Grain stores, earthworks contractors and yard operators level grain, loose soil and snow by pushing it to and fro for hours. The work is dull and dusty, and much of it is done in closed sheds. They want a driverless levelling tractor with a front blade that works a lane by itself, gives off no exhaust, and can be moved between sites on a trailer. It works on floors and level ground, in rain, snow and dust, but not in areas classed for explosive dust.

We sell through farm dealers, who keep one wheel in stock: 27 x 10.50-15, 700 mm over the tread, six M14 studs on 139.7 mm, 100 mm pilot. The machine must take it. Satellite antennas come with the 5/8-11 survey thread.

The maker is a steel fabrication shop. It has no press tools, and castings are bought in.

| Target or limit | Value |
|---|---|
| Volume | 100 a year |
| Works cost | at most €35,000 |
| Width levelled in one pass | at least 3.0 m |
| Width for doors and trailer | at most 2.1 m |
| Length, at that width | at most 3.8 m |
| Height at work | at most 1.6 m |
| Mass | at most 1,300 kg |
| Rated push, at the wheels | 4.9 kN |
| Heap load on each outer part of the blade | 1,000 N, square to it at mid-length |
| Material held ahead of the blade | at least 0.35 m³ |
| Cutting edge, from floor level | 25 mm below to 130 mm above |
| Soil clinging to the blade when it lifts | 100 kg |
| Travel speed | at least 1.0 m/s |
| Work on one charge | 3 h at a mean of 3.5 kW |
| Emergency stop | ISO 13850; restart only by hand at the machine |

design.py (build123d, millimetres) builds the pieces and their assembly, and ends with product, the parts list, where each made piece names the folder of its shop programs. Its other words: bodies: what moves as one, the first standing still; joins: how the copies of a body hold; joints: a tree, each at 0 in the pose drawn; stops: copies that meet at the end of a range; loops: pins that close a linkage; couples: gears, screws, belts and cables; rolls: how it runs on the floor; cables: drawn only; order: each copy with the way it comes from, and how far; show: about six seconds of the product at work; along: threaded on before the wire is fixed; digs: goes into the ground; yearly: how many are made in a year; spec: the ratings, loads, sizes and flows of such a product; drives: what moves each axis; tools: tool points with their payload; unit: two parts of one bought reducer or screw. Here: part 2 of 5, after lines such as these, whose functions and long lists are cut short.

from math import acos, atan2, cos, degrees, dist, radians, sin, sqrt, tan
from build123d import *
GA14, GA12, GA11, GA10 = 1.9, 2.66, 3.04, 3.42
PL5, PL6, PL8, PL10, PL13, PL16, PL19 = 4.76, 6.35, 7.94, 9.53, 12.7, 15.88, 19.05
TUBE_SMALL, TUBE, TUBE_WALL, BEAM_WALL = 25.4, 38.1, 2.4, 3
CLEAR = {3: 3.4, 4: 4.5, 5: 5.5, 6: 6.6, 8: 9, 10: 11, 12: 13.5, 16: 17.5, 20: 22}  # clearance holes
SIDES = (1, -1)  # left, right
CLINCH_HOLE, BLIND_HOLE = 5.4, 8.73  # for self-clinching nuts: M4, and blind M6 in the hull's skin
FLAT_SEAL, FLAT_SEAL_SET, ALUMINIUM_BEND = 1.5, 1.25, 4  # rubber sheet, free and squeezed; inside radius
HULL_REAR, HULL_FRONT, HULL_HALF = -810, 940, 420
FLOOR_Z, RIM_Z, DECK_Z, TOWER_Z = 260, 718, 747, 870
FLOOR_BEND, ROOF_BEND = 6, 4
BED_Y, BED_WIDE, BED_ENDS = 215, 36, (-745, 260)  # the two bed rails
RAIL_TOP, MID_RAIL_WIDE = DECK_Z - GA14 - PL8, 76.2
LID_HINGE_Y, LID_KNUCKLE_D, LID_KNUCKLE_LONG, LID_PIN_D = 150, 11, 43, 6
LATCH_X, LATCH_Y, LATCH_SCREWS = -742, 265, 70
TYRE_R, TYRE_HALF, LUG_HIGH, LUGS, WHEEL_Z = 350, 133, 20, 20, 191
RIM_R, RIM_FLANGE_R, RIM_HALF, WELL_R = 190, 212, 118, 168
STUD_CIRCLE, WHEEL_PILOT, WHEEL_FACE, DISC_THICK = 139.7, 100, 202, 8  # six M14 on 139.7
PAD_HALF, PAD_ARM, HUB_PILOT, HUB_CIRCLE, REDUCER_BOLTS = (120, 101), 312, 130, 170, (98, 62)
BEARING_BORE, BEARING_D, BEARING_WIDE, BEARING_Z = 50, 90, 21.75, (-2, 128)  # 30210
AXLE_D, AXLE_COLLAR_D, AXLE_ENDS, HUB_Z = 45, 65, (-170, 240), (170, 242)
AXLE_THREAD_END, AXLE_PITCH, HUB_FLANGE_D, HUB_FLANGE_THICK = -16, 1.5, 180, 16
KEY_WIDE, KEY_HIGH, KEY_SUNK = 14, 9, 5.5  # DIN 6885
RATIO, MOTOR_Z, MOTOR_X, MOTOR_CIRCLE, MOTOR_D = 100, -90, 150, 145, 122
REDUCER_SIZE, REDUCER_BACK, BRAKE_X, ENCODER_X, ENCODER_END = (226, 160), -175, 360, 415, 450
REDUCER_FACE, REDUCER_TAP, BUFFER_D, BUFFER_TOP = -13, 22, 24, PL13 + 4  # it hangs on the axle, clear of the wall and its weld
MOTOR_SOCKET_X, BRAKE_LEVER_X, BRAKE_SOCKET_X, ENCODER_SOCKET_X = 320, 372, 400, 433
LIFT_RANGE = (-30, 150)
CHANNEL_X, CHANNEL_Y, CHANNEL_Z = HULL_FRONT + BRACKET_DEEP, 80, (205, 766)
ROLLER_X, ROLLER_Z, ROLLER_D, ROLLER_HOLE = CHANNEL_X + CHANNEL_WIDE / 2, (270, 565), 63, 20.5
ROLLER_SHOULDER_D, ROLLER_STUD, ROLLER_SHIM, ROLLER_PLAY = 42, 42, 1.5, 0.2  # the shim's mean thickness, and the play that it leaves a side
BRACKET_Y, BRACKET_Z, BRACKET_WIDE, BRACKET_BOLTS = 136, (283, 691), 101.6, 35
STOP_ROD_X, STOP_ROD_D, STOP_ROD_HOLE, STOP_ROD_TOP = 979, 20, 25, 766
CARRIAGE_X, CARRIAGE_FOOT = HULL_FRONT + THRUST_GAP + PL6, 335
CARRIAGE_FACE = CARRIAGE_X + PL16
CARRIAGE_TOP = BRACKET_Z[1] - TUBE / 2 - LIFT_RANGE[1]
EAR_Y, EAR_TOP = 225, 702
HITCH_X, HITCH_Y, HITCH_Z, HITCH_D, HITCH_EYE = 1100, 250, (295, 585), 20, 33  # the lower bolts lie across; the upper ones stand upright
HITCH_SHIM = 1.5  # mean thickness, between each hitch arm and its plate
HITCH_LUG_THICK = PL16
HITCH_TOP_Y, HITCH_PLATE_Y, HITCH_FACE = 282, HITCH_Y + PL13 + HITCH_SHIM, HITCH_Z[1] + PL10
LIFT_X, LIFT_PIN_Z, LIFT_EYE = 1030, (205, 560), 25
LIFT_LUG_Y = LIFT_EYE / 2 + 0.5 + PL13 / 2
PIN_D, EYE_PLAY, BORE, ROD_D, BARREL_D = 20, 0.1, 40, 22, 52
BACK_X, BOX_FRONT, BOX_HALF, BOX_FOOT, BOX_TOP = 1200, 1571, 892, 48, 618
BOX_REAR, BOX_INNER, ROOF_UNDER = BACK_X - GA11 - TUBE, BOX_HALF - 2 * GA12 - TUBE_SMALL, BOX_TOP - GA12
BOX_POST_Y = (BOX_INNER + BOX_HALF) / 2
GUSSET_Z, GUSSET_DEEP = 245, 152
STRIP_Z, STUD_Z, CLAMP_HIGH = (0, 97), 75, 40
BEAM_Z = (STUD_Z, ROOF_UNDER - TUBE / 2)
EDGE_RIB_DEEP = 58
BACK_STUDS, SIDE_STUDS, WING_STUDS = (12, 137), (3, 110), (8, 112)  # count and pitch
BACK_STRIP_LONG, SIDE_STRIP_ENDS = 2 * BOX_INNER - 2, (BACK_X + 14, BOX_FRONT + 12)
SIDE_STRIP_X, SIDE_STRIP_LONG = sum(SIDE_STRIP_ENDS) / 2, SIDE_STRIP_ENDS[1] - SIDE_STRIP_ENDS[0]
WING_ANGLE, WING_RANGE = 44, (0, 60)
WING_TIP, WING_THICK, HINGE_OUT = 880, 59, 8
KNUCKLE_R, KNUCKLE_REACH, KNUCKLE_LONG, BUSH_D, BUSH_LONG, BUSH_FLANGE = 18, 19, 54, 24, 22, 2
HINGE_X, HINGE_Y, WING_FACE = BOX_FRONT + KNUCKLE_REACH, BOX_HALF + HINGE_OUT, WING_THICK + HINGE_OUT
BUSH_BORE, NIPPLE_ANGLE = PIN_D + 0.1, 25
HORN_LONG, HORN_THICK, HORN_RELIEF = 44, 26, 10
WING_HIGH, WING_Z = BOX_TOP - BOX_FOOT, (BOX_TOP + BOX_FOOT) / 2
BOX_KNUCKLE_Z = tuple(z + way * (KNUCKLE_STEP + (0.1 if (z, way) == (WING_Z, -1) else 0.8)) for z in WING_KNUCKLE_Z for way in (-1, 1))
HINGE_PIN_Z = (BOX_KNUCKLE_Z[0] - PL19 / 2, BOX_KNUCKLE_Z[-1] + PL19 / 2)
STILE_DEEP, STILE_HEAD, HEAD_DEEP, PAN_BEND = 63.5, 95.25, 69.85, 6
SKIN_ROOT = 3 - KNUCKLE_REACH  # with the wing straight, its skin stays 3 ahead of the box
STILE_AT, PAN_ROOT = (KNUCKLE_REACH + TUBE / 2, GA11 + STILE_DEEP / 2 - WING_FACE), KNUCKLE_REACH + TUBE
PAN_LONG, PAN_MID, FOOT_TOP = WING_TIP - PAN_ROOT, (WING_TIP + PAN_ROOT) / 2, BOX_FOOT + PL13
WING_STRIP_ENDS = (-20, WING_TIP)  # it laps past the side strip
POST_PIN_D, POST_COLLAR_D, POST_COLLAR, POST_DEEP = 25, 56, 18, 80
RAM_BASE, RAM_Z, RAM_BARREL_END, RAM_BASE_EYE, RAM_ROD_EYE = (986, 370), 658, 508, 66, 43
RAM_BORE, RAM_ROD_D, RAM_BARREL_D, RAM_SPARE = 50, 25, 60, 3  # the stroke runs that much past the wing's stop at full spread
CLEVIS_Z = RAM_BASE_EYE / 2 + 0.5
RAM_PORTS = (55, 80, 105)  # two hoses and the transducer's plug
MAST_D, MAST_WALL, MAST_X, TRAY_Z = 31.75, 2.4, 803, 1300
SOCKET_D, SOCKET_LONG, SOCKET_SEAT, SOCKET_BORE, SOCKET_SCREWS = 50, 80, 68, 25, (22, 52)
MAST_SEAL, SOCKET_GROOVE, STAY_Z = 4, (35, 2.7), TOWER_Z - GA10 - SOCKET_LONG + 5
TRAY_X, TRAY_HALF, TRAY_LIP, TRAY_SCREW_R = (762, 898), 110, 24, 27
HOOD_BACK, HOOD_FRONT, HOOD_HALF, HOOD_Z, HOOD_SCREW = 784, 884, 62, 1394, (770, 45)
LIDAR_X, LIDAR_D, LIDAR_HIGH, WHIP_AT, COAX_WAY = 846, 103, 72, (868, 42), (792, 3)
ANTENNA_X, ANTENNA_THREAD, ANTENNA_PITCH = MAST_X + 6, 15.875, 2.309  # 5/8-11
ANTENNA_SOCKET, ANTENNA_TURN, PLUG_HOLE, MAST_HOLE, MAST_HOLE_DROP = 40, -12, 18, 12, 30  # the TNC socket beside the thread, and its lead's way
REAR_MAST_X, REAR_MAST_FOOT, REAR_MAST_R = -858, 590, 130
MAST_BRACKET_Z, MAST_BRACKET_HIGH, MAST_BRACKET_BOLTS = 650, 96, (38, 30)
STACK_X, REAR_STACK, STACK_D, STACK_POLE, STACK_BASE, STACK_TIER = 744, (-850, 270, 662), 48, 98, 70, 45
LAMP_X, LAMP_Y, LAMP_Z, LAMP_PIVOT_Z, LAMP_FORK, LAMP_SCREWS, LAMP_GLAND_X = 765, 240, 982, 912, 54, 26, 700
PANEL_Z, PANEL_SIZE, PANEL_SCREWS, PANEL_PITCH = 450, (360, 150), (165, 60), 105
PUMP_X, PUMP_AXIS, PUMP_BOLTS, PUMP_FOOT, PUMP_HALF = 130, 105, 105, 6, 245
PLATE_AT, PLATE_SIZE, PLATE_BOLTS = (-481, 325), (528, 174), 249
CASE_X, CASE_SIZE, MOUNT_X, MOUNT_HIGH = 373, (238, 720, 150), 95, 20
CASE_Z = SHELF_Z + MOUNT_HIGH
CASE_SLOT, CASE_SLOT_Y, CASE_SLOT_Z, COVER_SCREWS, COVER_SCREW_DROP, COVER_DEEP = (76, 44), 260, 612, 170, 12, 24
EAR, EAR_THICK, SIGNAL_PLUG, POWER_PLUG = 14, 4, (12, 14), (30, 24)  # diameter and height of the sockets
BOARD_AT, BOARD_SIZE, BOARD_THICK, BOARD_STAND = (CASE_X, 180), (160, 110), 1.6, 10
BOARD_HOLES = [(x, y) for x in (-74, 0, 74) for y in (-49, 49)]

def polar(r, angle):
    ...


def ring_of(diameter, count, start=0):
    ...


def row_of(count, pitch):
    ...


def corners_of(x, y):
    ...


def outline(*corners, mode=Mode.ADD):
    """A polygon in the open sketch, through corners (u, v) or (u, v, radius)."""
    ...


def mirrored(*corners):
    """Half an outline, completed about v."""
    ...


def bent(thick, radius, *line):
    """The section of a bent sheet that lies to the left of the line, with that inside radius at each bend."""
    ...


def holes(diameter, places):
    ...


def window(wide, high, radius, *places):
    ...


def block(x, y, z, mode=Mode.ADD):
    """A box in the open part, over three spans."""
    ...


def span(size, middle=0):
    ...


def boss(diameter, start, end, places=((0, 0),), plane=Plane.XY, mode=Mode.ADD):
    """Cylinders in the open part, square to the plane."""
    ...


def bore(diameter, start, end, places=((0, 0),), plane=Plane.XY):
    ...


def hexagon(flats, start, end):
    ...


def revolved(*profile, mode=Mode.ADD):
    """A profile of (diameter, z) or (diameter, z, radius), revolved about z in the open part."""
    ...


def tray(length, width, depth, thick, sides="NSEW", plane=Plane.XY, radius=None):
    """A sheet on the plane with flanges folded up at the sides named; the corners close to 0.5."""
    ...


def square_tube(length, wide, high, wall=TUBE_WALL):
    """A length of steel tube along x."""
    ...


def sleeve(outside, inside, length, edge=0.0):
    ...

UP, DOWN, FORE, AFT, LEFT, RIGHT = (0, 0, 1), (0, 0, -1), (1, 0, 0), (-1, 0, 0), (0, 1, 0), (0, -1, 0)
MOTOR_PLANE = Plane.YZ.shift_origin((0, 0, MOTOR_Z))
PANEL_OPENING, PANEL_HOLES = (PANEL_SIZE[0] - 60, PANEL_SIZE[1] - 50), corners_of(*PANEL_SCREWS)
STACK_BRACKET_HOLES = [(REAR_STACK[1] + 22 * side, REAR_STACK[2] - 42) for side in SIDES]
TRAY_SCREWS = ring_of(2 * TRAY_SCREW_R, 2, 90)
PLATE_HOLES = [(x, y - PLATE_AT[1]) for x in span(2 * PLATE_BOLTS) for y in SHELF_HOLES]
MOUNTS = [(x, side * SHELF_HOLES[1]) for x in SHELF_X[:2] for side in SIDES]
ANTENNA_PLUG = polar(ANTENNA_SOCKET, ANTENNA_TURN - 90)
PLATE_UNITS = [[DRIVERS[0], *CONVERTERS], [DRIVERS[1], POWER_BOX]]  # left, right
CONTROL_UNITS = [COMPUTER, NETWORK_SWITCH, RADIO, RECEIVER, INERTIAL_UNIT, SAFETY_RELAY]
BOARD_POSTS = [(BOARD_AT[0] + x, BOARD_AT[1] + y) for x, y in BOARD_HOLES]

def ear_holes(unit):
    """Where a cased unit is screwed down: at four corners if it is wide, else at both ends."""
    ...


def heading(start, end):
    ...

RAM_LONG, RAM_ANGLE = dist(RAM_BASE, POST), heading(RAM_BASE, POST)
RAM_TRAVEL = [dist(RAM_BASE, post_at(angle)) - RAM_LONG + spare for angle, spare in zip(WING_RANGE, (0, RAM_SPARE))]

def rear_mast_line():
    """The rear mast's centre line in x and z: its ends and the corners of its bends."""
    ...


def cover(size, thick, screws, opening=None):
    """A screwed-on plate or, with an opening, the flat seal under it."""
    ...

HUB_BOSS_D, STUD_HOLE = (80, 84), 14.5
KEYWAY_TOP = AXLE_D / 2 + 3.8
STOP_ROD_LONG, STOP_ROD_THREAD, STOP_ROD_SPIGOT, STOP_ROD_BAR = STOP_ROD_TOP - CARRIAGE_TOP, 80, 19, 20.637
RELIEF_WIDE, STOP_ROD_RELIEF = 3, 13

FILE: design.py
def make_stop_rod():
    """M16 into the carriage, M20 for the two nuts that set the deepest cut."""
    run_out = STOP_ROD_LONG - STOP_ROD_THREAD - 6
    with BuildPart() as part:
        revolved((0, -STOP_ROD_SPIGOT), (13, -STOP_ROD_SPIGOT), (16, 1.5 - STOP_ROD_SPIGOT), (16, -RELIEF_WIDE), (STOP_ROD_RELIEF, -RELIEF_WIDE),
                 (STOP_ROD_RELIEF, 0),
                 (STOP_ROD_BAR, 0), (STOP_ROD_BAR, run_out - 1), (STOP_ROD_D, run_out), (STOP_ROD_D, STOP_ROD_LONG - 2),
                 (STOP_ROD_D - 4, STOP_ROD_LONG), (0, STOP_ROD_LONG))
    return part.part


def make_hitch_arm():
    low, high = HITCH_Z
    front = HITCH_X + HITCH_EYE
    with BuildPart() as part:
        with BuildSketch(Plane.XZ):
            outline((CARRIAGE_FACE, CARRIAGE_FOOT + 6), (HITCH_X - 25, low - HITCH_EYE, 30), (front, low - HITCH_EYE, 30), (front, low + HITCH_EYE, 30),
                    (HITCH_X - 25, high), (CARRIAGE_FACE, high))
            window(46, 150, 22, (CARRIAGE_FACE + 66, (low + high) / 2))
            holes(CLEAR[HITCH_D], [(HITCH_X, low)])
        extrude(amount=PL13 / 2, both=True)
    return part.part


def make_ear_rib():
    """Lies on the hitch arm, and leads the ram's force from the carriage's ear straight to the box."""
    root, front = EAR_Y + 5, HITCH_X + HITCH_EYE
    with BuildPart() as part:
        with BuildSketch():
            outline((CARRIAGE_FACE, root), (front, root, 30), (front, HITCH_TOP_Y + 25, 30), (CARRIAGE_FACE + 12, HULL_HALF - 6, 6),
                    (CARRIAGE_FACE, HULL_HALF - 6))
            holes(CLEAR[HITCH_D], [(HITCH_X, HITCH_TOP_Y)])
        extrude(amount=PL10 / 2, both=True)
    return part.part


def make_lift_lug():
    root, top = CARRIAGE_FACE - LIFT_X, CARRIAGE_TOP - LIFT_PIN_Z[1]
    with BuildPart() as part:
        with BuildSketch(Plane.XZ):
            outline((root, top - 110), (-26, top - 70, 20), (-26, -34, 6), (26, -30, 22), (26, 26, 22), (-32, 26, 25), (root, top))
            holes(PIN_D, [(0, 0)])
        extrude(amount=PL13 / 2, both=True)
    return part.part


def make_clevis_plate():
    with BuildPart() as part:
        with BuildSketch():
            root = CARRIAGE_FACE - RAM_BASE[0]
            outline((root, -48), (root + 10, -48, 6), (27, -20, 18), (27, 20, 18), (root + 10, 48, 6), (root, 48))
            holes(PIN_D, [(0, 0)])
        extrude(amount=PL10 / 2, both=True)
    return part.part


CLIP_THICK, CLIP_SLOT, CLIP_GROOVES = 1.2, 1.5, {20: 19}  # DIN 471
END_PLAY = 0.6  # under each circlip, for the welds' scatter
LIFT_GRIP, RAM_GRIP = (fork + END_PLAY for fork in (2 * LIFT_LUG_Y + PL13, 2 * (CLEVIS_Z + PL10)))


def clipped_pin(size, grip, head, high=4):
    """A headed pin, f7, with a circlip groove; the head bears on z = 0."""
    shank, groove, tip = size - 0.04, CLIP_GROOVES[size], -grip - 6
    with BuildPart() as part:
        revolved((0, tip), (shank - 2, tip), (shank, tip + 1), (shank, -grip - CLIP_SLOT), (groove, -grip - CLIP_SLOT), (groove, -grip),
                 (shank, -grip), (shank, 0),
                 (head, 0), (head, high * 0.75), (head - high / 2, high), (0, high))
    return part.part


def make_lift_pin():
    return clipped_pin(PIN_D, LIFT_GRIP, 27)


def make_ram_pin():
    return clipped_pin(PIN_D, RAM_GRIP, 36)


# ---------------------------------------------------------------- box blade

def make_box_roof():
    with BuildPart() as part:
        with BuildSketch():
            Rectangle(BOX_FRONT - BOX_REAR, 2 * BOX_HALF)
        extrude(amount=GA12)
    return part.part


def make_box_back():
    with BuildPart() as part:
        with BuildSketch(Plane.YZ):
            outline(*mirrored((BOX_INNER, BOX_FOOT), (BOX_INNER, ROOF_UNDER)))
        extrude(amount=-GA11)
    return part.part


def make_side_skin():
    with BuildPart() as part:
        with BuildSketch(Plane.XZ):
            outline((BOX_REAR, BOX_FOOT), (BOX_FRONT, BOX_FOOT), (BOX_FRONT, ROOF_UNDER), (BOX_REAR, ROOF_UNDER))
        extrude(amount=GA12 / 2, both=True)
    return part.part


def make_box_post():
    return square_tube(ROOF_UNDER - BOX_FOOT, TUBE_SMALL, TUBE_SMALL)


def make_hinge_post():
    """Solid, for the hinge's knuckles and the wing's stops."""
    with BuildPart() as part:
        Box(ROOF_UNDER - BOX_FOOT, TUBE_SMALL, TUBE_SMALL)
    return part.part


def make_side_sill():
    """Closes the foot of a box side, so that its two skins work as one"""
    return square_tube(BOX_FRONT - BOX_REAR - 2 * TUBE_SMALL, TUBE_SMALL, TUBE_SMALL)


def make_back_beam():
    return square_tube(2 * BOX_INNER, TUBE, TUBE)


def make_edge_beam():
    """Backs the cutting edge, and carries the cut's force to the hitch plates"""
    return square_tube(2 * BOX_INNER, TUBE, TUBE, BEAM_WALL)


def make_edge_rib():
    """Deepens the edge beam where the box overhangs its hitch"""
    with BuildPart() as part:
        with BuildSketch(Plane.XY.rotated((0, 0, 90))):
            outline(*mirrored((BOX_INNER, 0), (BOX_INNER, 12, 4), (HITCH_Y + 130, EDGE_RIB_DEEP, 100)))
        extrude(amount=PL6 / 2, both=True)
    return part.part


def make_roof_beam():
    return square_tube(2 * BOX_INNER, TUBE_SMALL, TUBE_SMALL)


def make_box_gusset():
    with BuildPart() as part:
        with BuildSketch():
            outline((0, 0), (GUSSET_DEEP, 0), (GUSSET_DEEP, -6), (6, 20 - BOX_INNER), (0, 20 - BOX_INNER))
        extrude(amount=GA10 / 2, both=True)
    return part.part


def make_hitch_plate():
    """Bolted tight to the hitch arm, over a shim."""
    low, back, foot, head = HITCH_Z[0], BACK_X - GA11, BEAM_Z[0] + TUBE / 2, BEAM_Z[1] - TUBE / 2
    with BuildPart() as part:
        with BuildSketch(Plane.XZ):
            outline((back, foot), (back, head), (BOX_REAR + 12, head), (BOX_REAR - 20, low + 70, 60), (HITCH_X - HITCH_EYE, low + HITCH_EYE, 28),
                    (HITCH_X - HITCH_EYE, low - HITCH_EYE, 60), (BOX_REAR, foot))
            holes(CLEAR[HITCH_D], [(HITCH_X, low)])
        extrude(amount=PL13 / 2, both=True)
    return part.part


def make_hitch_shim():
    """Peeled at assembly to fill the gap, which takes up what the welded box and carriage stray in width"""
    return sleeve(42, HITCH_D + 0.5, HITCH_SHIM)


def make_hitch_lug():
    """Bolted down on the ear rib. Its upper weld lies on the back beam's corner, and leads the ram's force into the roof."""
    root = BOX_REAR - HITCH_X
    with BuildPart() as part:
        with BuildSketch():
            outline((root, -80), (root, 80), (root - 8, 80, 4), (-HITCH_EYE, 18, 25), (-HITCH_EYE, -18, 25), (root - 8, -80, 4))
            holes(CLEAR[HITCH_D], [(0, 0)])
        extrude(amount=HITCH_LUG_THICK)
    return part.part


def clamp_strip(ends, studs):
    with BuildPart() as part:
        with BuildSketch():
            with Locations((sum(ends) / 2, 0)):
                RectangleRounded(ends[1] - ends[0], CLAMP_HIGH, 2)
            holes(CLEAR[12], [(x, 0) for x in row_of(*studs)])
        extrude(amount=GA11 / 2, both=True)
    return part.part


def wear_strip(ends, studs):
    """Slots clear the studs' weld collars, and let the strip be set down as it wears."""
    low, high = (z - STUD_Z for z in STRIP_Z)
    with BuildPart() as part:
        with BuildSketch():
            outline((ends[0], low, 2), (ends[1], low, 2), (ends[1], high, 2), (ends[0], high, 2))
            with Locations(*((x, 0) for x in row_of(*studs))):
                SlotOverall(28, 17, rotation=90, mode=Mode.SUBTRACT)
        extrude(amount=PL8 / 2, both=True)
    return part.part


BACK_STRIP, SIDE_STRIP = (span(BACK_STRIP_LONG), BACK_STUDS), (span(SIDE_STRIP_LONG), SIDE_STUDS)
WING_STRIP = ([x - PAN_MID for x in WING_STRIP_ENDS], WING_STUDS)


def make_back_clamp_strip():
    return clamp_strip(*BACK_STRIP)


def make_side_clamp_strip():
    return clamp_strip(*SIDE_STRIP)


def make_wing_clamp_strip():
    return clamp_strip(*WING_STRIP)


def make_back_wear_strip():
    return wear_strip(*BACK_STRIP)


def make_side_wear_strip():
    return wear_strip(*SIDE_STRIP)


def make_wing_wear_strip():
    return wear_strip(*WING_STRIP)


# ---------------------------------------------------------------- wings

def tangent(corner, turn):
    """Where a line from that corner meets a knuckle's round; turn is 1 or -1."""
    return polar(KNUCKLE_R, heading((0, 0), corner) + turn * degrees(acos(KNUCKLE_R / dist((0, 0), corner))))


def make_box_knuckle():
    """A hinge eye whose foot, toward -x, is welded across the hinge post."""
    heel = (8 - KNUCKLE_REACH, BOX_POST_Y - TUBE_SMALL / 2 - HINGE_Y)
    with BuildPart() as part:
        with BuildSketch():
            Circle(KNUCKLE_R)
            outline((0, KNUCKLE_R), (-KNUCKLE_REACH, KNUCKLE_R, KNUCKLE_R - 1), (-KNUCKLE_REACH, heel[1]), heel, tangent(heel, 1), (0, 0))
            holes(PIN_D, [(0, 0)])
        extrude(amount=PL19 / 2, both=True)
        bore(6, -KNUCKLE_R, 0, plane=Plane.XZ)  # for the pin's set screw
    return part.part


def make_wing_knuckle():
    """A hinge eye whose foot is welded across the stile. Its horn meets the box's side at full spread, before the ram bottoms"""
    low, high = span(STILE_DEEP - 11, STILE_AT[1])
    heel, toe, back = (KNUCKLE_REACH - 6, low), (KNUCKLE_REACH, high), (-HORN_LONG, HORN_THICK - HINGE_OUT)
    relief = (-sqrt((KNUCKLE_R + HORN_RELIEF) ** 2 - HINGE_OUT ** 2), -HINGE_OUT)  # round the box's corner
    with BuildSketch() as horn:  # as it lies at full spread
        outline((0, 0), relief, (-HORN_LONG, -HINGE_OUT, 1), (*back, 8), tangent(back, -1))
        holes(2 * HORN_RELIEF, [relief])
        fillet(horn.vertices().sort_by_distance((relief[0] - HORN_RELIEF, relief[1], 0))[0], 1)
    with BuildPart() as part:
        with BuildSketch():
            Circle(KNUCKLE_R)
            add(horn.sketch, rotation=-WING_RANGE[1])
            outline((0, 0), tangent(heel, -1), heel, (KNUCKLE_REACH, low), toe, tangent(toe, 1))
            holes(BUSH_D, [(0, 0)])
        extrude(amount=KNUCKLE_LONG / 2, both=True)
        bore(6, 0, KNUCKLE_R, plane=Plane.YZ.rotated((0, 0, NIPPLE_ANGLE)))  # the nipple feeds the room between the two bushes
    return part.part


def make_hinge_bush():
    """The bore closes by 0.05 when it is pressed in"""
    outside = BUSH_D + 0.06
    with BuildPart() as part:
        revolved((BUSH_BORE, -BUSH_LONG), (outside - 1, -BUSH_LONG), (outside, 1 - BUSH_LONG), (outside, 0), (30, 0), (30, BUSH_FLANGE),
                 (BUSH_BORE + 1, BUSH_FLANGE), (BUSH_BORE, BUSH_FLANGE - 0.5))
    return part.part


HINGE_PIN_D, HINGE_PIN_LONG = PIN_D - 0.08, HINGE_PIN_Z[1] - HINGE_PIN_Z[0]  # f7 with its chrome
HINGE_GROOVE, HINGE_GROOVE_D, HINGE_PIN_CHAMFER = span(7, BOX_KNUCKLE_Z[-1] - HINGE_PIN_Z[0]), 16, 1


def make_hinge_pin():
    """The top knuckle's set screw stands in its groove and holds it up; the other five keep it from turning."""
    with BuildPart() as part:
        boss(HINGE_PIN_D, 0, HINGE_PIN_LONG)
        chamfer(part.edges().filter_by(GeomType.CIRCLE), HINGE_PIN_CHAMFER)
        low, high = HINGE_GROOVE
        revolved((HINGE_GROOVE_D, low), (PIN_D, low), (PIN_D, high), (HINGE_GROOVE_D, high), mode=Mode.SUBTRACT)
    return part.part


def make_hinge_stile():
    """A closed section that takes the knuckles' forces and the wing's twist"""
    return square_tube(BOX_TOP - STILE_HEAD - FOOT_TOP, STILE_DEEP, TUBE, PL5)


def make_stile_head():
    """Solid, so that the ram's force goes straight from the post's pin to the top knuckle"""
    with BuildPart() as part:
        block(span(TUBE), (-TUBE / 2, HEAD_DEEP - TUBE / 2), span(STILE_HEAD))
        bore(POST_PIN_D, *span(STILE_HEAD))
        bore(8, 0, TUBE / 2, plane=Plane.YZ)  # for the pin's set screw
    return part.part


def make_foot_bar():
    """The wing's bottom flange, which carries the cut; it also shuts the stile."""
    with BuildPart() as part:
        with BuildSketch():
            outline((KNUCKLE_REACH, GA11 - WING_FACE), (WING_TIP - GA11 - RIB_CORNER, GA11 - WING_FACE),
                    (WING_TIP - GA11, GA11 + RIB_CORNER - WING_FACE), (WING_TIP - GA11, -HINGE_OUT), (PAN_MID, -HINGE_OUT), (PAN_ROOT, HEAD_DEEP - WING_FACE),
                    (KNUCKLE_REACH, HEAD_DEEP - WING_FACE))
        extrude(amount=PL13 / 2, both=True)
    return part.part


def make_left_wing_pan():
    """Its skin laps over the stile, notched for the head, and keeps the soil off the hinge."""
    with BuildPart() as part:
        tray(PAN_LONG, WING_HIGH, WING_THICK, GA11, "NW", Plane((PAN_MID, -WING_FACE, WING_Z), x_dir=AFT, z_dir=LEFT), PAN_BEND)
        block((SKIN_ROOT, PAN_ROOT), (-WING_FACE, GA11 - WING_FACE), (BOX_FOOT, BOX_TOP - STILE_HEAD))
        block((SKIN_ROOT, KNUCKLE_REACH), (-WING_FACE, GA11 - WING_FACE), (BOX_FOOT, BOX_TOP))
    return part.part


def make_right_wing_pan():
    with BuildPart() as part:
        mirror(make_left_wing_pan(), Plane.XZ)
    return part.part


RIB_DEEP, RIB_CORNER = WING_THICK - GA11, 7


def rib(start, end, slot):
    """A rib across the pan, halved into the other one and clipped for the bend at its end; y = 0 lies on the skin."""
    with BuildPart() as part:
        with BuildSketch():
            outline((start, 0), (end - RIB_CORNER, 0), (end, RIB_CORNER), (end, RIB_DEEP), (start, RIB_DEEP))
            with Locations((0, slot)):
                Rectangle(PL5 + 0.2, RIB_DEEP, mode=Mode.SUBTRACT)
        extrude(amount=PL5 / 2, both=True)
    return part.part


def make_long_rib():
    return rib(-PAN_LONG / 2, PAN_LONG / 2 - GA11, RIB_DEEP)


def make_upright_rib():
    return rib(FOOT_TOP - WING_Z, WING_HIGH / 2 - GA11, 0)


POST_PIN_Z = RAM_Z + RAM_ROD_EYE / 2 + 0.5
POST_GRIP, POST_GROOVE = POST_PIN_Z - BOX_TOP + POST_DEEP, (span(9, BOX_TOP - STILE_HEAD / 2 - POST_PIN_Z), 22)  # length and diameter


def make_wing_post():
    with BuildPart() as part:
        revolved((POST_PIN_D, 0), (POST_COLLAR_D, 0), (POST_COLLAR_D, POST_COLLAR - 3), (POST_COLLAR_D - 6, POST_COLLAR), (POST_PIN_D + 1, POST_COLLAR),
                 (POST_PIN_D, POST_COLLAR - 0.5))
    return part.part


def make_post_pin():
    """f7; a set screw in its groove holds it down."""
    shank, head, ((low, high), groove) = POST_PIN_D - 0.04, POST_COLLAR_D - 2, POST_GROOVE
    with BuildPart() as part:
        revolved((0, -POST_GRIP), (shank - 2, -POST_GRIP), (shank, 1 - POST_GRIP), (shank, low), (groove, low), (groove, high), (shank, high), (shank, 0),
                 (head, 0), (head, 9), (head - 6, 12), (0, 12))
    return part.part


# ---------------------------------------------------------------- masts and brackets

FRONT_MAST_Z = (TOWER_Z - GA10 - SOCKET_SEAT, TRAY_Z - PL8 / 2)


def make_front_mast():
    return sleeve(MAST_D, MAST_D - 2 * MAST_WALL, FRONT_MAST_Z[1] - FRONT_MAST_Z[0])


def make_mast_socket():
    """The roof closes the O-ring's recess"""
    (recess, deep), fit = SOCKET_GROOVE, MAST_D + 0.2
    with BuildPart() as part:
        revolved((recess, 0), (SOCKET_D, 0), (SOCKET_D, 1 - SOCKET_LONG), (SOCKET_D - 2, -SOCKET_LONG), (SOCKET_BORE, -SOCKET_LONG),
                 (SOCKET_BORE, -SOCKET_SEAT), (fit, -SOCKET_SEAT),
                 (fit, -deep - 0.3), (fit + 0.6, -deep), (recess, -deep))
        bore(8, -SOCKET_D / 2, 0, [(0, -z) for z in SOCKET_SCREWS], Plane.YZ)
    return part.part


def make_mast_seal():
    """Shuts the front mast round the lidar's lead and the two antenna leads, which are laid in through its slits; drawn free"""
    x, y = COAX_WAY[0] - MAST_X, COAX_WAY[1]
    with BuildPart() as part:
        with BuildSketch():
            Circle(MAST_D / 2 - MAST_WALL + 1)
            for diameter, at, way in ((6, (5, 0), 0), (3, (x, y), 180), (3, (x, -y), 180)):
                holes(diameter, [at])
                with Locations(Pos(at) * Rot(0, 0, way)):
                    Rectangle(MAST_D, 0.5, align=(Align.MIN, Align.CENTER), mode=Mode.SUBTRACT)
        extrude(amount=-MAST_SEAL)
    return part.part


def make_mast_flange():
    with BuildPart() as part:
        with BuildSketch():
            Circle(TRAY_SCREW_R + 9)
            holes(MAST_D + 0.2, [(0, 0)])
            holes(5, TRAY_SCREWS)
        extrude(amount=-PL8)
    return part.part


def make_lidar_tray():
    with BuildPart() as part:
        tray(TRAY_X[1] - TRAY_X[0], 2 * TRAY_HALF, TRAY_LIP, GA11, "NS", Plane.XY.shift_origin((sum(TRAY_X) / 2 - MAST_X, 0, 0)), ALUMINIUM_BEND)
        bore(27, 0, GA11)
        bore(CLEAR[5], 0, GA11, TRAY_SCREWS + [(HOOD_SCREW[0] - MAST_X, side * HOOD_SCREW[1]) for side in SIDES])
        bore(CLEAR[6], 0, GA11, [(LIDAR_X - MAST_X, 0)])
    return part.part


def make_lidar_hood():
    foot, back = TRAY_Z + GA11, HOOD_BACK
    with BuildPart() as part:
        with BuildSketch(Plane.XZ):
            bent(GA11, ALUMINIUM_BEND, (TRAY_X[0], foot), (back + GA11, foot), (back + GA11, HOOD_Z - GA11), (HOOD_FRONT, HOOD_Z - GA11))
        extrude(amount=HOOD_HALF, both=True)
        bore(CLEAR[5], foot, foot + GA11, [(HOOD_SCREW[0], side * HOOD_SCREW[1]) for side in SIDES])
        bore(ANTENNA_THREAD + 0.6, HOOD_Z - GA11, HOOD_Z, [(ANTENNA_X, 0)])
        bore(6.5, HOOD_Z - GA11, HOOD_Z, [WHIP_AT])
        bore(PLUG_HOLE, HOOD_Z - GA11, HOOD_Z, [(ANTENNA_X + ANTENNA_PLUG[0], ANTENNA_PLUG[1])])  # passes the antenna's plug
    return part.part


def make_rear_mast():
    line = [(x - REAR_MAST_X, z - REAR_MAST_FOOT) for x, z in rear_mast_line()]
    with BuildPart() as part:
        with BuildLine(Plane.XZ):
            FilletPolyline(*line, radius=REAR_MAST_R)
        with BuildSketch():
            Circle(MAST_D / 2)
            Circle(MAST_D / 2 - MAST_WALL, mode=Mode.SUBTRACT)
        sweep()
        bore(MAST_HOLE, 0, -MAST_D, [(line[-1][0], line[-1][1] - MAST_HOLE_DROP)], Plane.XZ)  # for the antenna's lead
    return part.part


STUD_COLLAR, STUD_NECK_D, STUD_SEAT, STUD_RELIEF = 7, 24, 20, 12.6


def make_antenna_stud():
    """Plugs the rear mast; 5/8-11 for the antenna."""
    plug, foot, top = MAST_D - 2 * MAST_WALL - 0.2, STUD_SEAT + RELIEF_WIDE, STUD_SEAT + 19
    with BuildPart() as part:
        revolved((0, -12), (plug - 2, -12), (plug, -11), (plug, 0), (44, 0), (44, STUD_COLLAR - 2), (40, STUD_COLLAR),
                 (STUD_NECK_D, STUD_COLLAR), (STUD_NECK_D, STUD_SEAT),
                 (STUD_RELIEF, STUD_SEAT), (STUD_RELIEF, foot), (ANTENNA_THREAD, foot), (ANTENNA_THREAD, top - 1.5), (ANTENNA_THREAD - 3, top),
                 (0, top))
    return part.part

def make_mast_bracket():
    reach = HULL_REAR - REAR_MAST_X
    with BuildPart() as part:
        with BuildSketch(Plane.XZ):
            bent(GA10, ROOF_BEND, (-reach - 28, -MAST_BRACKET_HIGH / 2), (0, -MAST_BRACKET_HIGH / 2), (0, MAST_BRACKET_HIGH / 2),
                 (-reach - 28, MAST_BRACKET_HIGH / 2))
        extrude(amount=MAST_BRACKET_BOLTS[0] + 15, both=True)
        bore(MAST_D + 0.3, -MAST_BRACKET_HIGH, MAST_BRACKET_HIGH, [(-reach, 0)])
        bore(CLEAR[6], -GA10, 0, corners_of(*MAST_BRACKET_BOLTS), Plane.YZ)
    return part.part


def make_stack_bracket():
    wall = HULL_REAR - REAR_STACK[0]
    with BuildPart() as part:
        with BuildSketch(Plane.XZ):
            bent(GA10, ROOF_BEND, (wall, -56), (wall, 0), (-24, 0))
        extrude(amount=34, both=True)
        bore(12.5, -GA10, 0)
        bore(CLEAR[6], wall - GA10, wall, [(y - REAR_STACK[1], z - REAR_STACK[2]) for y, z in STACK_BRACKET_HOLES], Plane.YZ)
    return part.part


def make_lamp_bracket():
    pivot, half = LAMP_PIVOT_Z - TOWER_Z, LAMP_FORK / 2 + GA12
    with BuildPart() as part:
        with BuildSketch(Plane.YZ):
            bent(GA12, GA12, (-half, pivot + 14), (-half, 0), (half, 0), (half, pivot + 14))
        extrude(amount=38, both=True)
        with BuildSketch(Plane.XZ):
            outline(*mirrored((38, 0), (38, 12), (14, pivot + 13, 10)))
            holes(CLEAR[8], [(0, pivot)])
        extrude(amount=half, both=True, mode=Mode.INTERSECT)
        bore(CLEAR[6], 0, GA12, [(x, 0) for x in span(2 * LAMP_SCREWS)])
    return part.part


def make_rear_panel():
    with BuildPart() as part:
        add(cover(PANEL_SIZE, GA10, PANEL_HOLES))
        bore(52.5, 0, GA10, [(side * PANEL_PITCH, 0) for side in SIDES])
        bore(CLEAR[5], 0, GA10, [(side * PANEL_PITCH + u, v) for side in SIDES for u, v in corners_of(28, 28)])
    return part.part


def make_panel_gasket():
    return cover(PANEL_SIZE, FLAT_SEAL, PANEL_HOLES, PANEL_OPENING)


# ---------------------------------------------------------------- electrics

def make_driver_plate():
    """Spreads the heat of the power units in a fan's stream. It is tapped for the units of both sides, and turned over for the right"""
    tapped = {(x - PLATE_AT[0], abs(y) - PLATE_AT[1]) for units in PLATE_UNITS for unit in units for x, y in ear_holes(unit)}
    with BuildPart() as part:
        with BuildSketch():
            RectangleRounded(*PLATE_SIZE, 10)
            holes(CLEAR[8], PLATE_HOLES)
            holes(5, sorted(tapped))
        extrude(amount=PL6 / 2, both=True)
    return part.part


def make_electronics_case():
    long, wide, high = CASE_SIZE
    with BuildPart() as part:
        tray(long, wide, high, GA14)
        bore(CLEAR[8], 0, GA14, [(x - CASE_X, y) for x, y in MOUNTS])
        with BuildSketch(Plane.YZ):
            with Locations(*((side * CASE_SLOT_Y, CASE_SLOT_Z - CASE_Z) for side in SIDES)):
                SlotOverall(*CASE_SLOT)
        extrude(amount=long, both=True, mode=Mode.SUBTRACT)
        bore(CLINCH_HOLE, -long, long, [(y, high - COVER_SCREW_DROP) for y in span(2 * COVER_SCREWS)], Plane.YZ)
    return part.part


COVER_LONG = CASE_SIZE[0] + 2 * GA14 + 0.2


def make_electronics_cover():
    with BuildPart() as part:
        tray(COVER_LONG, CASE_SIZE[1] + 2 * GA14 + 1, COVER_DEEP, GA14, plane=Plane((0, 0, 2 * GA14), x_dir=FORE, z_dir=DOWN))
        bore(CLEAR[4], -COVER_LONG, COVER_LONG, [(y, -COVER_SCREW_DROP) for y in span(2 * COVER_SCREWS)], Plane.YZ)
    return part.part


def make_chassis_plate():
    with BuildPart() as part:
        with BuildSketch():
            with Locations((CASE_X, 0)):
                RectangleRounded(CASE_SIZE[0] - 16, CASE_SIZE[1] - 16, 8)
            holes(CLEAR[8], MOUNTS)
            holes(4, [place for unit in CONTROL_UNITS for place in ear_holes(unit)])
            holes(3, BOARD_POSTS)
        extrude(amount=PL5)
    return part.part


def make_controller_board():
    with BuildPart() as part:
        with BuildSketch():
            Rectangle(*BOARD_SIZE)
            holes(3.2, BOARD_HOLES)
        extrude(amount=BOARD_THICK)
    return part.part


# ---------------------------------------------------------------- standard parts

HEX_HEADS = {6: (10, 4), 8: (13, 5.3), 10: (16, 6.4), 12: (18, 7.5), 16: (24, 10), 20: (30, 12.5)}
CAP_HEADS = {3: 5.5, 4: 7, 5: 8.5, 6: 10, 8: 13}
BUTTON_HEADS = {4: (7.6, 2.2), 5: (9.5, 2.75), 6: (10.5, 3.3), 8: (14, 4.4), 10: (17.5, 5.5)}
KEYS = {3: 2.5, 4: 2.5, 5: 3, 6: 4, 8: 5, 10: 6}


def key_socket(flats, top, depth):
    with BuildSketch(Plane.XY.offset(top)) as section:
        RegularPolygon(flats / 2, 6, major_radius=False)
    extrude(section.sketch, amount=-depth, mode=Mode.SUBTRACT)


def hex_bolt(size, length, head=None):
    flats, high = head or HEX_HEADS[size]
    with BuildPart() as part:
        hexagon(flats, 0, high)
        boss(size, -length, 0)
    return part.part


def cap_screw(size, length):
    with BuildPart() as part:
        revolved((0, -length), (size, -length), (size, 0), (CAP_HEADS[size], 0), (CAP_HEADS[size], size), (0, size))
        key_socket(KEYS[size], size, size / 2)
    return part.part


def button_screw(size, length):
    across, high = BUTTON_HEADS[size]
    with BuildPart() as part:
        revolved((0, -length), (size, -length), (size, 0), (across, 0), (across, high / 4), (across * 0.55, high), (0, high))
        key_socket(KEYS[size], high, high / 2)
    return part.part


def sunk_screw(size, length):
    with BuildPart() as part:
        revolved((0, -length), (size, -length), (size, -0.62 * size), (2.24 * size, 0), (0, 0))
        key_socket(KEYS[size], 0, 0.4 * size)
    return part.part


def dowel(size, length):
    with BuildPart() as part:
        revolved((0, 0), (size - 2, 0), (size, 1), (size, length - 1), (size - 2, length), (0, length))
    return part.part


def set_screw(size, length):
    with BuildPart() as part:
        revolved((0, -length), (size * 0.6, -length), (size, size / 5 - length), (size, 0), (0, 0))
        key_socket(size / 2, 0, size / 3)
    return part.part


def shoulder_screw(shoulder):
    with BuildPart() as part:
        revolved((0, -shoulder - 8), (6, -shoulder - 8), (6, -shoulder), (8, -shoulder), (8, 0), (13, 0), (13, 5.5), (0, 5.5))
        key_socket(4, 5.5, 3)
    return part.part


def nut(size, flats, high):
    with BuildPart() as part:
        hexagon(flats, 0, high)
        bore(size, 0, high)
    return part.part


def nyloc(size):
    flats, high, over = {4: (7, 3.2, 5), 5: (8, 4.7, 6.2)}[size]
    with BuildPart() as part:
        hexagon(flats, 0, high)
        revolved((0, high), (0.94 * flats, high), (0.8 * flats, over), (0, over))
        bore(size, 0, over)
    return part.part


def circlip(size):
    with BuildPart() as part:
        with BuildSketch():
            Circle(size / 2 + 2.6)
            Circle(CLIP_GROOVES[size] / 2, mode=Mode.SUBTRACT)
            with Locations((size / 2, 0)):
                Rectangle(size, 3, mode=Mode.SUBTRACT)
        extrude(amount=-CLIP_THICK)
    return part.part


def parallel_key(length):
    with BuildPart() as part:
        with BuildSketch(Plane.YZ.offset(AXLE_D / 2 - KEY_SUNK)):
            SlotOverall(length, KEY_WIDE, rotation=90)
        extrude(amount=KEY_HIGH)
    return part.part


STUD_LONG = 25


def make_grease_nipple():
    with BuildPart() as part:
        hexagon(7, 0, 3)
        revolved((0, -5), (6, -5), (6, 3), (4.5, 5), (6.5, 7.5), (4, 10), (0, 10))
    return part.part


def make_weld_stud():
    with BuildPart() as part:
        revolved((0, 0), (16, 0), (16, 1.5), (12, 4), (12, STUD_LONG - 1), (10, STUD_LONG), (0, STUD_LONG))
    return part.part


def make_clinch_nut():
    with BuildPart() as part:
        revolved((4, -1.4), (CLINCH_HOLE + 0.04, -1.4), (CLINCH_HOLE + 0.04, 0), (7.9, 0), (7.9, 2), (4, 2))
    return part.part


BLIND_SHANK, BLIND_THREAD = 2.2, 8


def make_blind_nut():
    """Closed at its inner end, so no water passes the screw."""
    with BuildPart() as part:
        revolved((6, -BLIND_SHANK), (BLIND_HOLE + 0.04, -BLIND_SHANK), (BLIND_HOLE + 0.04, 0), (11.1, 0), (11.1, 3.1), (7.8, 3.1), (7.8, 12.1),
                 (0, 12.1), (0, 10.5), (6, 10.5))
    return part.part


def make_mast_plug():
    with BuildPart() as part:
        revolved((4, -3), (MAST_D, -3, 1), (MAST_D, 0), (MAST_D - 2 * MAST_WALL + 0.4, 0), (MAST_D - 2 * MAST_WALL + 0.4, 10), (4, 10))
    return part.part


def make_spring_pin():
    return sleeve(LID_PIN_D + 0.04, LID_PIN_D - 2.4, 100, 0.4)


def make_gland():
    with BuildPart() as part:
        hexagon(15, 0, 3)
        revolved((0, -8), (12, -8), (12, 5), (16, 5), (16, 16), (11, 20), (0, 20))
        bore(6.5, -8, 20)
    return part.part


def make_standoff():
    with BuildPart() as part:
        hexagon(5.5, 0, BOARD_STAND)
        boss(3, -4, 0)
        bore(3, BOARD_STAND - 7, BOARD_STAND)
    return part.part


def make_rubber_mount():
    with BuildPart() as part:
        revolved((0, -8), (8, -8), (8, 0), (30, 0), (30, 2), (27, 5), (27, MOUNT_HIGH - 5), (30, MOUNT_HIGH - 2), (30, MOUNT_HIGH), (0, MOUNT_HIGH))
        bore(8, MOUNT_HIGH - 11, MOUNT_HIGH)
    return part.part


def make_mast_grommet():
    with BuildPart() as part:
        revolved((4, -5), (MAST_HOLE + 0.4, -5), (MAST_HOLE + 0.4, 0), (16, 0), (14, 2), (4, 2))
    return part.part


def make_grommet():
    wide, high = CASE_SLOT
    with BuildPart() as part:
        for lap, start, end in ((0, 0, GA14), (1.6, -1.5, 0), (6, GA14, GA14 + 2)):
            with BuildSketch(Plane.XY.offset(start)):
                SlotOverall(wide + lap, high + lap)
                SlotOverall(wide - 4, high - 4, mode=Mode.SUBTRACT)
            extrude(amount=end - start)
    return part.part


# ---------------------------------------------------------------- wheels and drives

def make_tyre():
    """Lug tyre: the lugs meet in a vee that points down at the front."""
    crown, seat = TYRE_R - LUG_HIGH, RIM_HALF - 10
    wall = [(2 * RIM_R, seat), (2 * RIM_FLANGE_R + 2, seat), (530, TYRE_HALF + 6, 110)]
    whole = lambda half: [*half, *((d, -z, *rest) for d, z, *rest in reversed(half))]
    with BuildPart() as lug:
        with BuildSketch(Plane.YZ.offset(crown - 50)):
            outline((60, -10), (33, -10), (-12, 50), (-48, TYRE_HALF), (-22, TYRE_HALF), (14, 58))
        extrude(amount=80)
        revolved(*whole([(2 * crown - 14, TYRE_HALF - 34), (2 * crown - 40, TYRE_HALF - 9), (2 * TYRE_R, TYRE_HALF - 12, 7)]), mode=Mode.INTERSECT)
    with BuildPart() as part:
        revolved(*whole([*wall, (2 * crown, TYRE_HALF - 6, 14)]))
        revolved(*whole([(2 * RIM_R - 20, seat - 16), (2 * RIM_FLANGE_R, seat - 14), (530, TYRE_HALF - 12), (2 * crown - 60, TYRE_HALF - 24),
                         (2 * crown - 24, TYRE_HALF - 45)]), mode=Mode.SUBTRACT)
        with PolarLocations(0, LUGS):
            add(lug.part)
        with PolarLocations(0, LUGS, 180 / LUGS):
            add(lug.part.mirror(Plane.XY))
    return part.part


def make_rim():
    flange, bead, well, seat = 2 * RIM_FLANGE_R, 2 * RIM_R, 2 * WELL_R, RIM_HALF - 10
    face = WHEEL_FACE - WHEEL_Z
    outside = [(well, 52), (bead, 66), (bead, seat), (flange, seat), (flange, RIM_HALF, 4)]
    inside = [(flange - 16, RIM_HALF, 3), (flange - 22, seat + 5), (bead - 8, seat + 5, 5), (bead - 8, 69, 6), (well - 8, 55, 6)]
    flip = lambda half: [(d, -z, *rest) for d, z, *rest in reversed(half)]
    with BuildPart() as part:
        revolved(*flip(outside), *outside, *inside, *flip(inside))
        revolved((WHEEL_PILOT, face), (174, face), (196, face + 17, 6), (244, face + 17, 6), (270, face + 1), (well - 4, face + 1),
                 (well - 4, face + 7), (274, face + 7), (248, face + 23, 8), (190, face + 23, 8), (172, face + DISC_THICK),
                 (WHEEL_PILOT, face + DISC_THICK))
        bore(15, face, face + DISC_THICK, ring_of(STUD_CIRCLE, 6))
        with BuildSketch(Plane.XY.offset(face)):
            with PolarLocations(149, 4, 40):
                SlotOverall(66, 20, rotation=90)
        extrude(amount=8, mode=Mode.SUBTRACT)
    return part.part


def make_wheel_stud():
    with BuildPart() as part:
        revolved((0, -5), (22, -5), (22, 0), (STUD_HOLE + 0.04, 0), (STUD_HOLE + 0.04, HUB_FLANGE_THICK), (14, HUB_FLANGE_THICK), (14, 40), (0, 40))
    return part.part


def make_bearing_cup():
    """Narrow end of the cone toward -z."""
    with BuildPart() as part:
        revolved((78.5, 0), (BEARING_D, 0), (BEARING_D, 17), (86, 17))
    return part.part


def make_bearing_cone():
    with BuildPart() as part:
        revolved((BEARING_BORE, 1.75), (79.1, 1.75), (85.8, 17), (80, 19), (67, 19), (67, BEARING_WIDE), (BEARING_BORE, BEARING_WIDE))
    return part.part


def make_hub_seal():
    return sleeve(BEARING_D + 0.2, AXLE_COLLAR_D - 0.2, 12)


def o_ring(inside, cord):
    with BuildPart() as part:
        Torus((inside + cord) / 2, cord / 2)
    return part.part


def make_lock_nut():
    with BuildPart() as part:
        revolved((BEARING_BORE, 0), (61, 0), (70, -3), (70, -11), (BEARING_BORE, -11))
        with PolarLocations(35, 4):
            Box(5, 6, 30, mode=Mode.SUBTRACT)
    return part.part


def make_reducer_case():
    with BuildPart() as part:
        with BuildSketch(Plane.XY.offset(REDUCER_FACE)):
            RectangleRounded(*REDUCER_SIZE, 16)
        extrude(amount=REDUCER_BACK + 12 - REDUCER_FACE)
        boss(130, REDUCER_BACK, REDUCER_BACK + 12)
        boss(112, REDUCER_SIZE[0] / 2 - 1, MOTOR_X - 16, plane=MOTOR_PLANE)
        block((MOTOR_X - 16, MOTOR_X), span(130), span(130, MOTOR_Z))
        bore(HUB_PILOT + 6, -18, 0)
        bore(150, -135, -45)
        bore(65.1, REDUCER_BACK, 0)
        bore(44.1, 48, MOTOR_X, plane=MOTOR_PLANE)
        bore(56.1, 99.9, 112.1, plane=MOTOR_PLANE)
        bore(110, MOTOR_X - 4, MOTOR_X, plane=MOTOR_PLANE)
        bore(12, REDUCER_FACE - REDUCER_TAP, 0, corners_of(*REDUCER_BOLTS))
        bore(8, MOTOR_X - 16, MOTOR_X, ring_of(MOTOR_CIRCLE, 4, 45), MOTOR_PLANE)
    return part.part


def make_reducer_output():
    with BuildPart() as part:
        revolved((AXLE_D, REDUCER_BACK), (65, REDUCER_BACK), (65, -134.9), (146, -134.9), (146, -113), (96, -113), (80, -105), (80, -45.1),
                 (65, -45.1), (65, -20), (AXLE_D + 4, -20), (AXLE_D, -22))
        block((0, KEYWAY_TOP), span(KEY_WIDE), (REDUCER_BACK, -20), Mode.SUBTRACT)
    return part.part


BUFFER_CORE = 17


def make_buffer_sleeve():
    """The bolt clamps this sleeve to the reducer; the rubber round it takes the torque and lets the reducer follow the axle."""
    with BuildPart() as part:
        revolved((12.5, REDUCER_FACE), (BUFFER_D - 1, REDUCER_FACE), (BUFFER_D - 1, -6), (BUFFER_CORE, -3), (BUFFER_CORE, BUFFER_TOP), (12.5, BUFFER_TOP))
    return part.part


def make_buffer_rubber():
    with BuildPart() as part:
        revolved((BUFFER_CORE, 0), (BUFFER_D - 2, 0), (BUFFER_D + 0.4, 1.5), (BUFFER_D + 0.4, PL13), (30, PL13), (30, BUFFER_TOP - 1),
                 (BUFFER_CORE, BUFFER_TOP - 1))
    return part.part


def make_reducer_input():
    with BuildPart() as part:
        boss(44, 50, MOTOR_X - 6, plane=MOTOR_PLANE)
        boss(56, 100, 112, plane=MOTOR_PLANE)
        bore(22, MOTOR_X - 46, MOTOR_X, plane=MOTOR_PLANE)
        block((MOTOR_X - 46, MOTOR_X), (0, 13.8), span(6, MOTOR_Z), Mode.SUBTRACT)
    return part.part


MOTOR_UP = Plane.XZ.shift_origin((0, 0, MOTOR_Z))  # the sockets stand on this plane
MOTOR_SOCKETS = {"motor": (MOTOR_SOCKET_X, MOTOR_D / 2 + POWER_PLUG[1]), "brake": (BRAKE_SOCKET_X, MOTOR_D / 2 + SIGNAL_PLUG[1]),
                 "encoder": (ENCODER_SOCKET_X, 29 + SIGNAL_PLUG[1])}


def make_motor_stator():
    with BuildPart() as part:
        with BuildSketch(MOTOR_PLANE.offset(MOTOR_X)):
            RectangleRounded(130, 130, 10)
            holes(CLEAR[8], ring_of(MOTOR_CIRCLE, 4, 45))
        extrude(amount=12)
        boss(110, MOTOR_X - 3.5, MOTOR_X, plane=MOTOR_PLANE)
        boss(MOTOR_D, MOTOR_X + 12, BRAKE_X, plane=MOTOR_PLANE)
        boss(POWER_PLUG[0], 50, MOTOR_SOCKETS["motor"][1], [(MOTOR_SOCKET_X, 0)], MOTOR_UP)
        bore(71, MOTOR_X + 25, BRAKE_X - 25, plane=MOTOR_PLANE)
        bore(22.06, MOTOR_X - 4, BRAKE_X, plane=MOTOR_PLANE)
    return part.part


def make_motor_rotor():
    with BuildPart() as part:
        boss(22, MOTOR_X - 44, ENCODER_X - 2, plane=MOTOR_PLANE)
        boss(70, MOTOR_X + 25.1, BRAKE_X - 25.1, plane=MOTOR_PLANE)
        boss(90, BRAKE_X + 10, BRAKE_X + 18, plane=MOTOR_PLANE)
        boss(8, ENCODER_X - 2, ENCODER_END - 10, plane=MOTOR_PLANE)
        block((MOTOR_X - 42, MOTOR_X - 8), (0, 13.5), span(6, MOTOR_Z))
    return part.part


def make_motor_brake():
    """Its hand lever latches open, so that a dead machine can be towed."""
    with BuildPart() as part:
        boss(MOTOR_D - 4, BRAKE_X, ENCODER_X, plane=MOTOR_PLANE)
        boss(14, 50, MOTOR_SOCKETS["brake"][1], [(BRAKE_SOCKET_X, 0)], MOTOR_UP)
        boss(10, 50, 110, [(BRAKE_LEVER_X, 0)], MOTOR_UP)
        boss(20, 110, 135, [(BRAKE_LEVER_X, 0)], MOTOR_UP)
        bore(94, BRAKE_X + 9.7, BRAKE_X + 18.3, plane=MOTOR_PLANE)
        bore(24, BRAKE_X, ENCODER_X, plane=MOTOR_PLANE)
    return part.part


def make_motor_encoder():
    with BuildPart() as part:
        boss(58, ENCODER_X, ENCODER_END, plane=MOTOR_PLANE)
        boss(16, 20, MOTOR_SOCKETS["encoder"][1], [(ENCODER_SOCKET_X, 0)], MOTOR_UP)
        bore(8.2, ENCODER_X, ENCODER_END - 8, plane=MOTOR_PLANE)
    return part.part


# ---------------------------------------------------------------- hydraulics

PISTON = 24
RAM_PISTON, LIFT_PISTON = 400, 72  # from the base pin to the piston's back, as drawn


def make_ram_barrel():
    """The piston bottoms with the wing straight; a stop tube ends the stroke just beyond the wing's own stop at full spread."""
    with BuildPart() as part:
        boss(44, *span(RAM_BASE_EYE))
        boss(7, 0, 30, plane=Plane.XZ)  # grease nipple
        boss(40, 10, 46, plane=Plane.YZ)
        boss(RAM_BARREL_D, 42, RAM_BARREL_END, plane=Plane.YZ)
        chamfer(part.edges().filter_by(GeomType.CIRCLE).sort_by(Axis.X)[-1], 3)
        boss(15, -RAM_BARREL_D / 2 - 10, 0, [(x, 0) for x in RAM_PORTS])
        bore(PIN_D + EYE_PLAY, *span(RAM_BASE_EYE))
        bore(RAM_BORE, RAM_PISTON + RAM_TRAVEL[0], RAM_PISTON + PISTON + RAM_TRAVEL[1], plane=Plane.YZ)
        bore(RAM_ROD_D + 0.08, RAM_PISTON, RAM_BARREL_END, plane=Plane.YZ)
    return part.part


def make_ram_rod():
    with BuildPart() as part:
        boss(RAM_BORE - 0.08, RAM_PISTON, RAM_PISTON + PISTON, plane=Plane.YZ)
        boss(RAM_ROD_D, RAM_PISTON, RAM_LONG - 30, plane=Plane.YZ)
    return part.part


def make_ram_eye():
    with BuildPart() as part:
        boss(46, *span(RAM_ROD_EYE))
        boss(32, -30, -10, plane=Plane.YZ)
        boss(7, 0, 31, plane=Plane.YZ)  # grease nipple
        bore(POST_PIN_D + EYE_PLAY, *span(RAM_ROD_EYE))
    return part.part


LIFT_BARREL_END, LIFT_PORTS = 282, (60, 90, 120)


def make_lift_barrel():
    with BuildPart() as part:
        boss(40, *span(LIFT_EYE), plane=Plane.XZ)
        block(span(30), span(LIFT_EYE), (0, 30))
        boss(7, 0, 28, plane=Plane.YZ)  # grease nipple
        boss(BARREL_D, 28, LIFT_BARREL_END)
        boss(15, 0, BARREL_D / 2 + 10, [(0, z) for z in LIFT_PORTS], Plane.YZ)
        bore(PIN_D + EYE_PLAY, *span(LIFT_EYE), plane=Plane.XZ)
        bore(BORE, LIFT_PISTON + LIFT_RANGE[0], LIFT_PISTON + PISTON + LIFT_RANGE[1])
        bore(ROD_D + 0.08, LIFT_PISTON, LIFT_BARREL_END)
    return part.part


def make_lift_rod():
    eye = LIFT_PIN_Z[1] - LIFT_PIN_Z[0]
    with BuildPart() as part:
        boss(BORE - 0.08, LIFT_PISTON, LIFT_PISTON + PISTON)
        boss(ROD_D, LIFT_PISTON, eye)
        boss(40, *span(LIFT_EYE), [(0, eye)], Plane.XZ)
        boss(7, eye, eye + 28)  # grease nipple
        bore(PIN_D + EYE_PLAY, *span(LIFT_EYE), [(0, eye)], Plane.XZ)
    return part.part


def make_track_roller():
    """Combined roller: the nose runs on the channel's web, the tread between its flanges."""
    nose = BRACKET_Y - PL19 / 2 - ROLLER_SHIM - CHANNEL_Y - PL13 - ROLLER_PLAY
    with BuildPart() as part:
        revolved((0, -ROLLER_STUD), (20, -ROLLER_STUD), (20, 0), (ROLLER_SHOULDER_D, 0), (ROLLER_SHOULDER_D, 4), (ROLLER_D, 4, 2),
                 (ROLLER_D, nose - 2, 2), (24, nose - 2), (20, nose), (0, nose))
    return part.part


def make_roller_shim():
    """Peeled at assembly until the roller's nose has its play at the web, which takes up what the welded cheeks and channels stray"""
    return sleeve(ROLLER_SHOULDER_D, ROLLER_HOLE, ROLLER_SHIM)


VALVE_TOP, PORT_X, PORT_Y, VALVE_SOCKET_X = 270, (-40, 0, 40), 26, 20


def make_pump_block():
    """Centre block with its foot, the pump, and the manifold of three valve sections with their six coils."""
    with BuildPart() as part:
        with BuildSketch():
            RectangleRounded(2 * PUMP_BOLTS + 26, 2 * BED_Y + 40, 10)
            holes(CLEAR[10], corners_of(PUMP_BOLTS, BED_Y))
        extrude(amount=PUMP_FOOT)
        block(span(130), span(80), (PUMP_FOOT, PUMP_AXIS + 75))
        block(span(130), span(76), (PUMP_AXIS + 75, VALVE_TOP))
        boss(17, VALVE_TOP, VALVE_TOP + 20, [(x, side * PORT_Y) for x in PORT_X for side in SIDES])
        for plane in (Plane.XZ.offset(38), Plane.XZ.offset(-88)):
            boss(36, 0, 50, [(x, VALVE_TOP - 30) for x in (-42, 0, 42)], plane)
        boss(20, VALVE_TOP, VALVE_TOP + SIGNAL_PLUG[1], [(VALVE_SOCKET_X, 0)])
    return part.part


def make_pump_motor():
    with BuildPart() as part:
        boss(127, 40, 215, [(0, PUMP_AXIS)], Plane.XZ)
        boss(133, 215, PUMP_HALF, [(0, PUMP_AXIS)], Plane.XZ)
        block(span(56), (-185, -125), (PUMP_AXIS + 55, PUMP_AXIS + 105))
    return part.part


def make_oil_tank():
    with BuildPart() as part:
        with BuildSketch(Plane.XZ.offset(-65)):
            with Locations((0, PUMP_AXIS)):
                RectangleRounded(174, 184, 25)
        extrude(amount=65 - PUMP_HALF)
        boss(120, -65, -40, [(0, PUMP_AXIS)], Plane.XZ)
        boss(42, PUMP_AXIS + 90, PUMP_AXIS + 115, [(0, 200)])
    return part.part


UNION_ENDS, UNION_HEAD, UNION_BORE = (-34, 20), 9, 6  # ISO 8434-1, 8L
HOSE_NUT_THREAD, HOSE_END = 9, 34


def make_bulkhead_union():
    with BuildPart() as part:
        hexagon(19, 0, UNION_HEAD)
        boss(14, *UNION_ENDS)
        bore(UNION_BORE, *UNION_ENDS)
    return part.part


def make_hose_end():
    """Swivel nut and ferrule; the union's cone lies at z = 0"""
    with BuildPart() as part:
        hexagon(17, -HOSE_NUT_THREAD, 6)
        boss(14, 6, HOSE_END)
        bore(14, -HOSE_NUT_THREAD, 0)
        bore(UNION_BORE, 0, HOSE_END)
    return part.part


# ---------------------------------------------------------------- lid fittings

CAM_TOP, CAM_THICK, CAM_WIDE, CAM_RAMP = RAIL_TOP - TUBE - DECK_Z, 6, 44, (18, 3.2)


def make_latch_body():
    with BuildPart() as part:
        with BuildSketch():
            SlotOverall(168, 60, rotation=90)
        extrude(amount=9)
        chamfer(part.edges().group_by(Axis.Z)[-1], 3)
        with BuildSketch():
            SlotOverall(120, 40, rotation=90)
        extrude(amount=-14)
        with BuildSketch(Plane.XY.offset(9)):
            SlotOverall(112, 32, rotation=90)
        extrude(amount=-12, mode=Mode.SUBTRACT)
        bore(14.1, -14, 0)
        bore(4, 0, 7.5, [(0, side * LATCH_SCREWS) for side in SIDES])
    return part.part


def make_latch_spindle():
    """Its T-handle is also the grip that lifts the lid."""
    with BuildPart() as part:
        with BuildSketch(Plane.XY.offset(10)):
            SlotOverall(100, 16, rotation=90)
        extrude(amount=8)
        fillet(part.edges().group_by(Axis.Z)[-1], 3)
        revolved((0, CAM_TOP), (14, CAM_TOP), (14, -18), (20, -18), (20, -14.1), (14, -14.1), (14, -2.9), (28, -2.9), (28, 3), (14, 6), (14, 10), (0, 10))
        block(span(8), span(8), (CAM_TOP - CAM_THICK + 0.2, CAM_TOP))
        bore(5, CAM_TOP - CAM_THICK, CAM_TOP + 10)
    return part.part
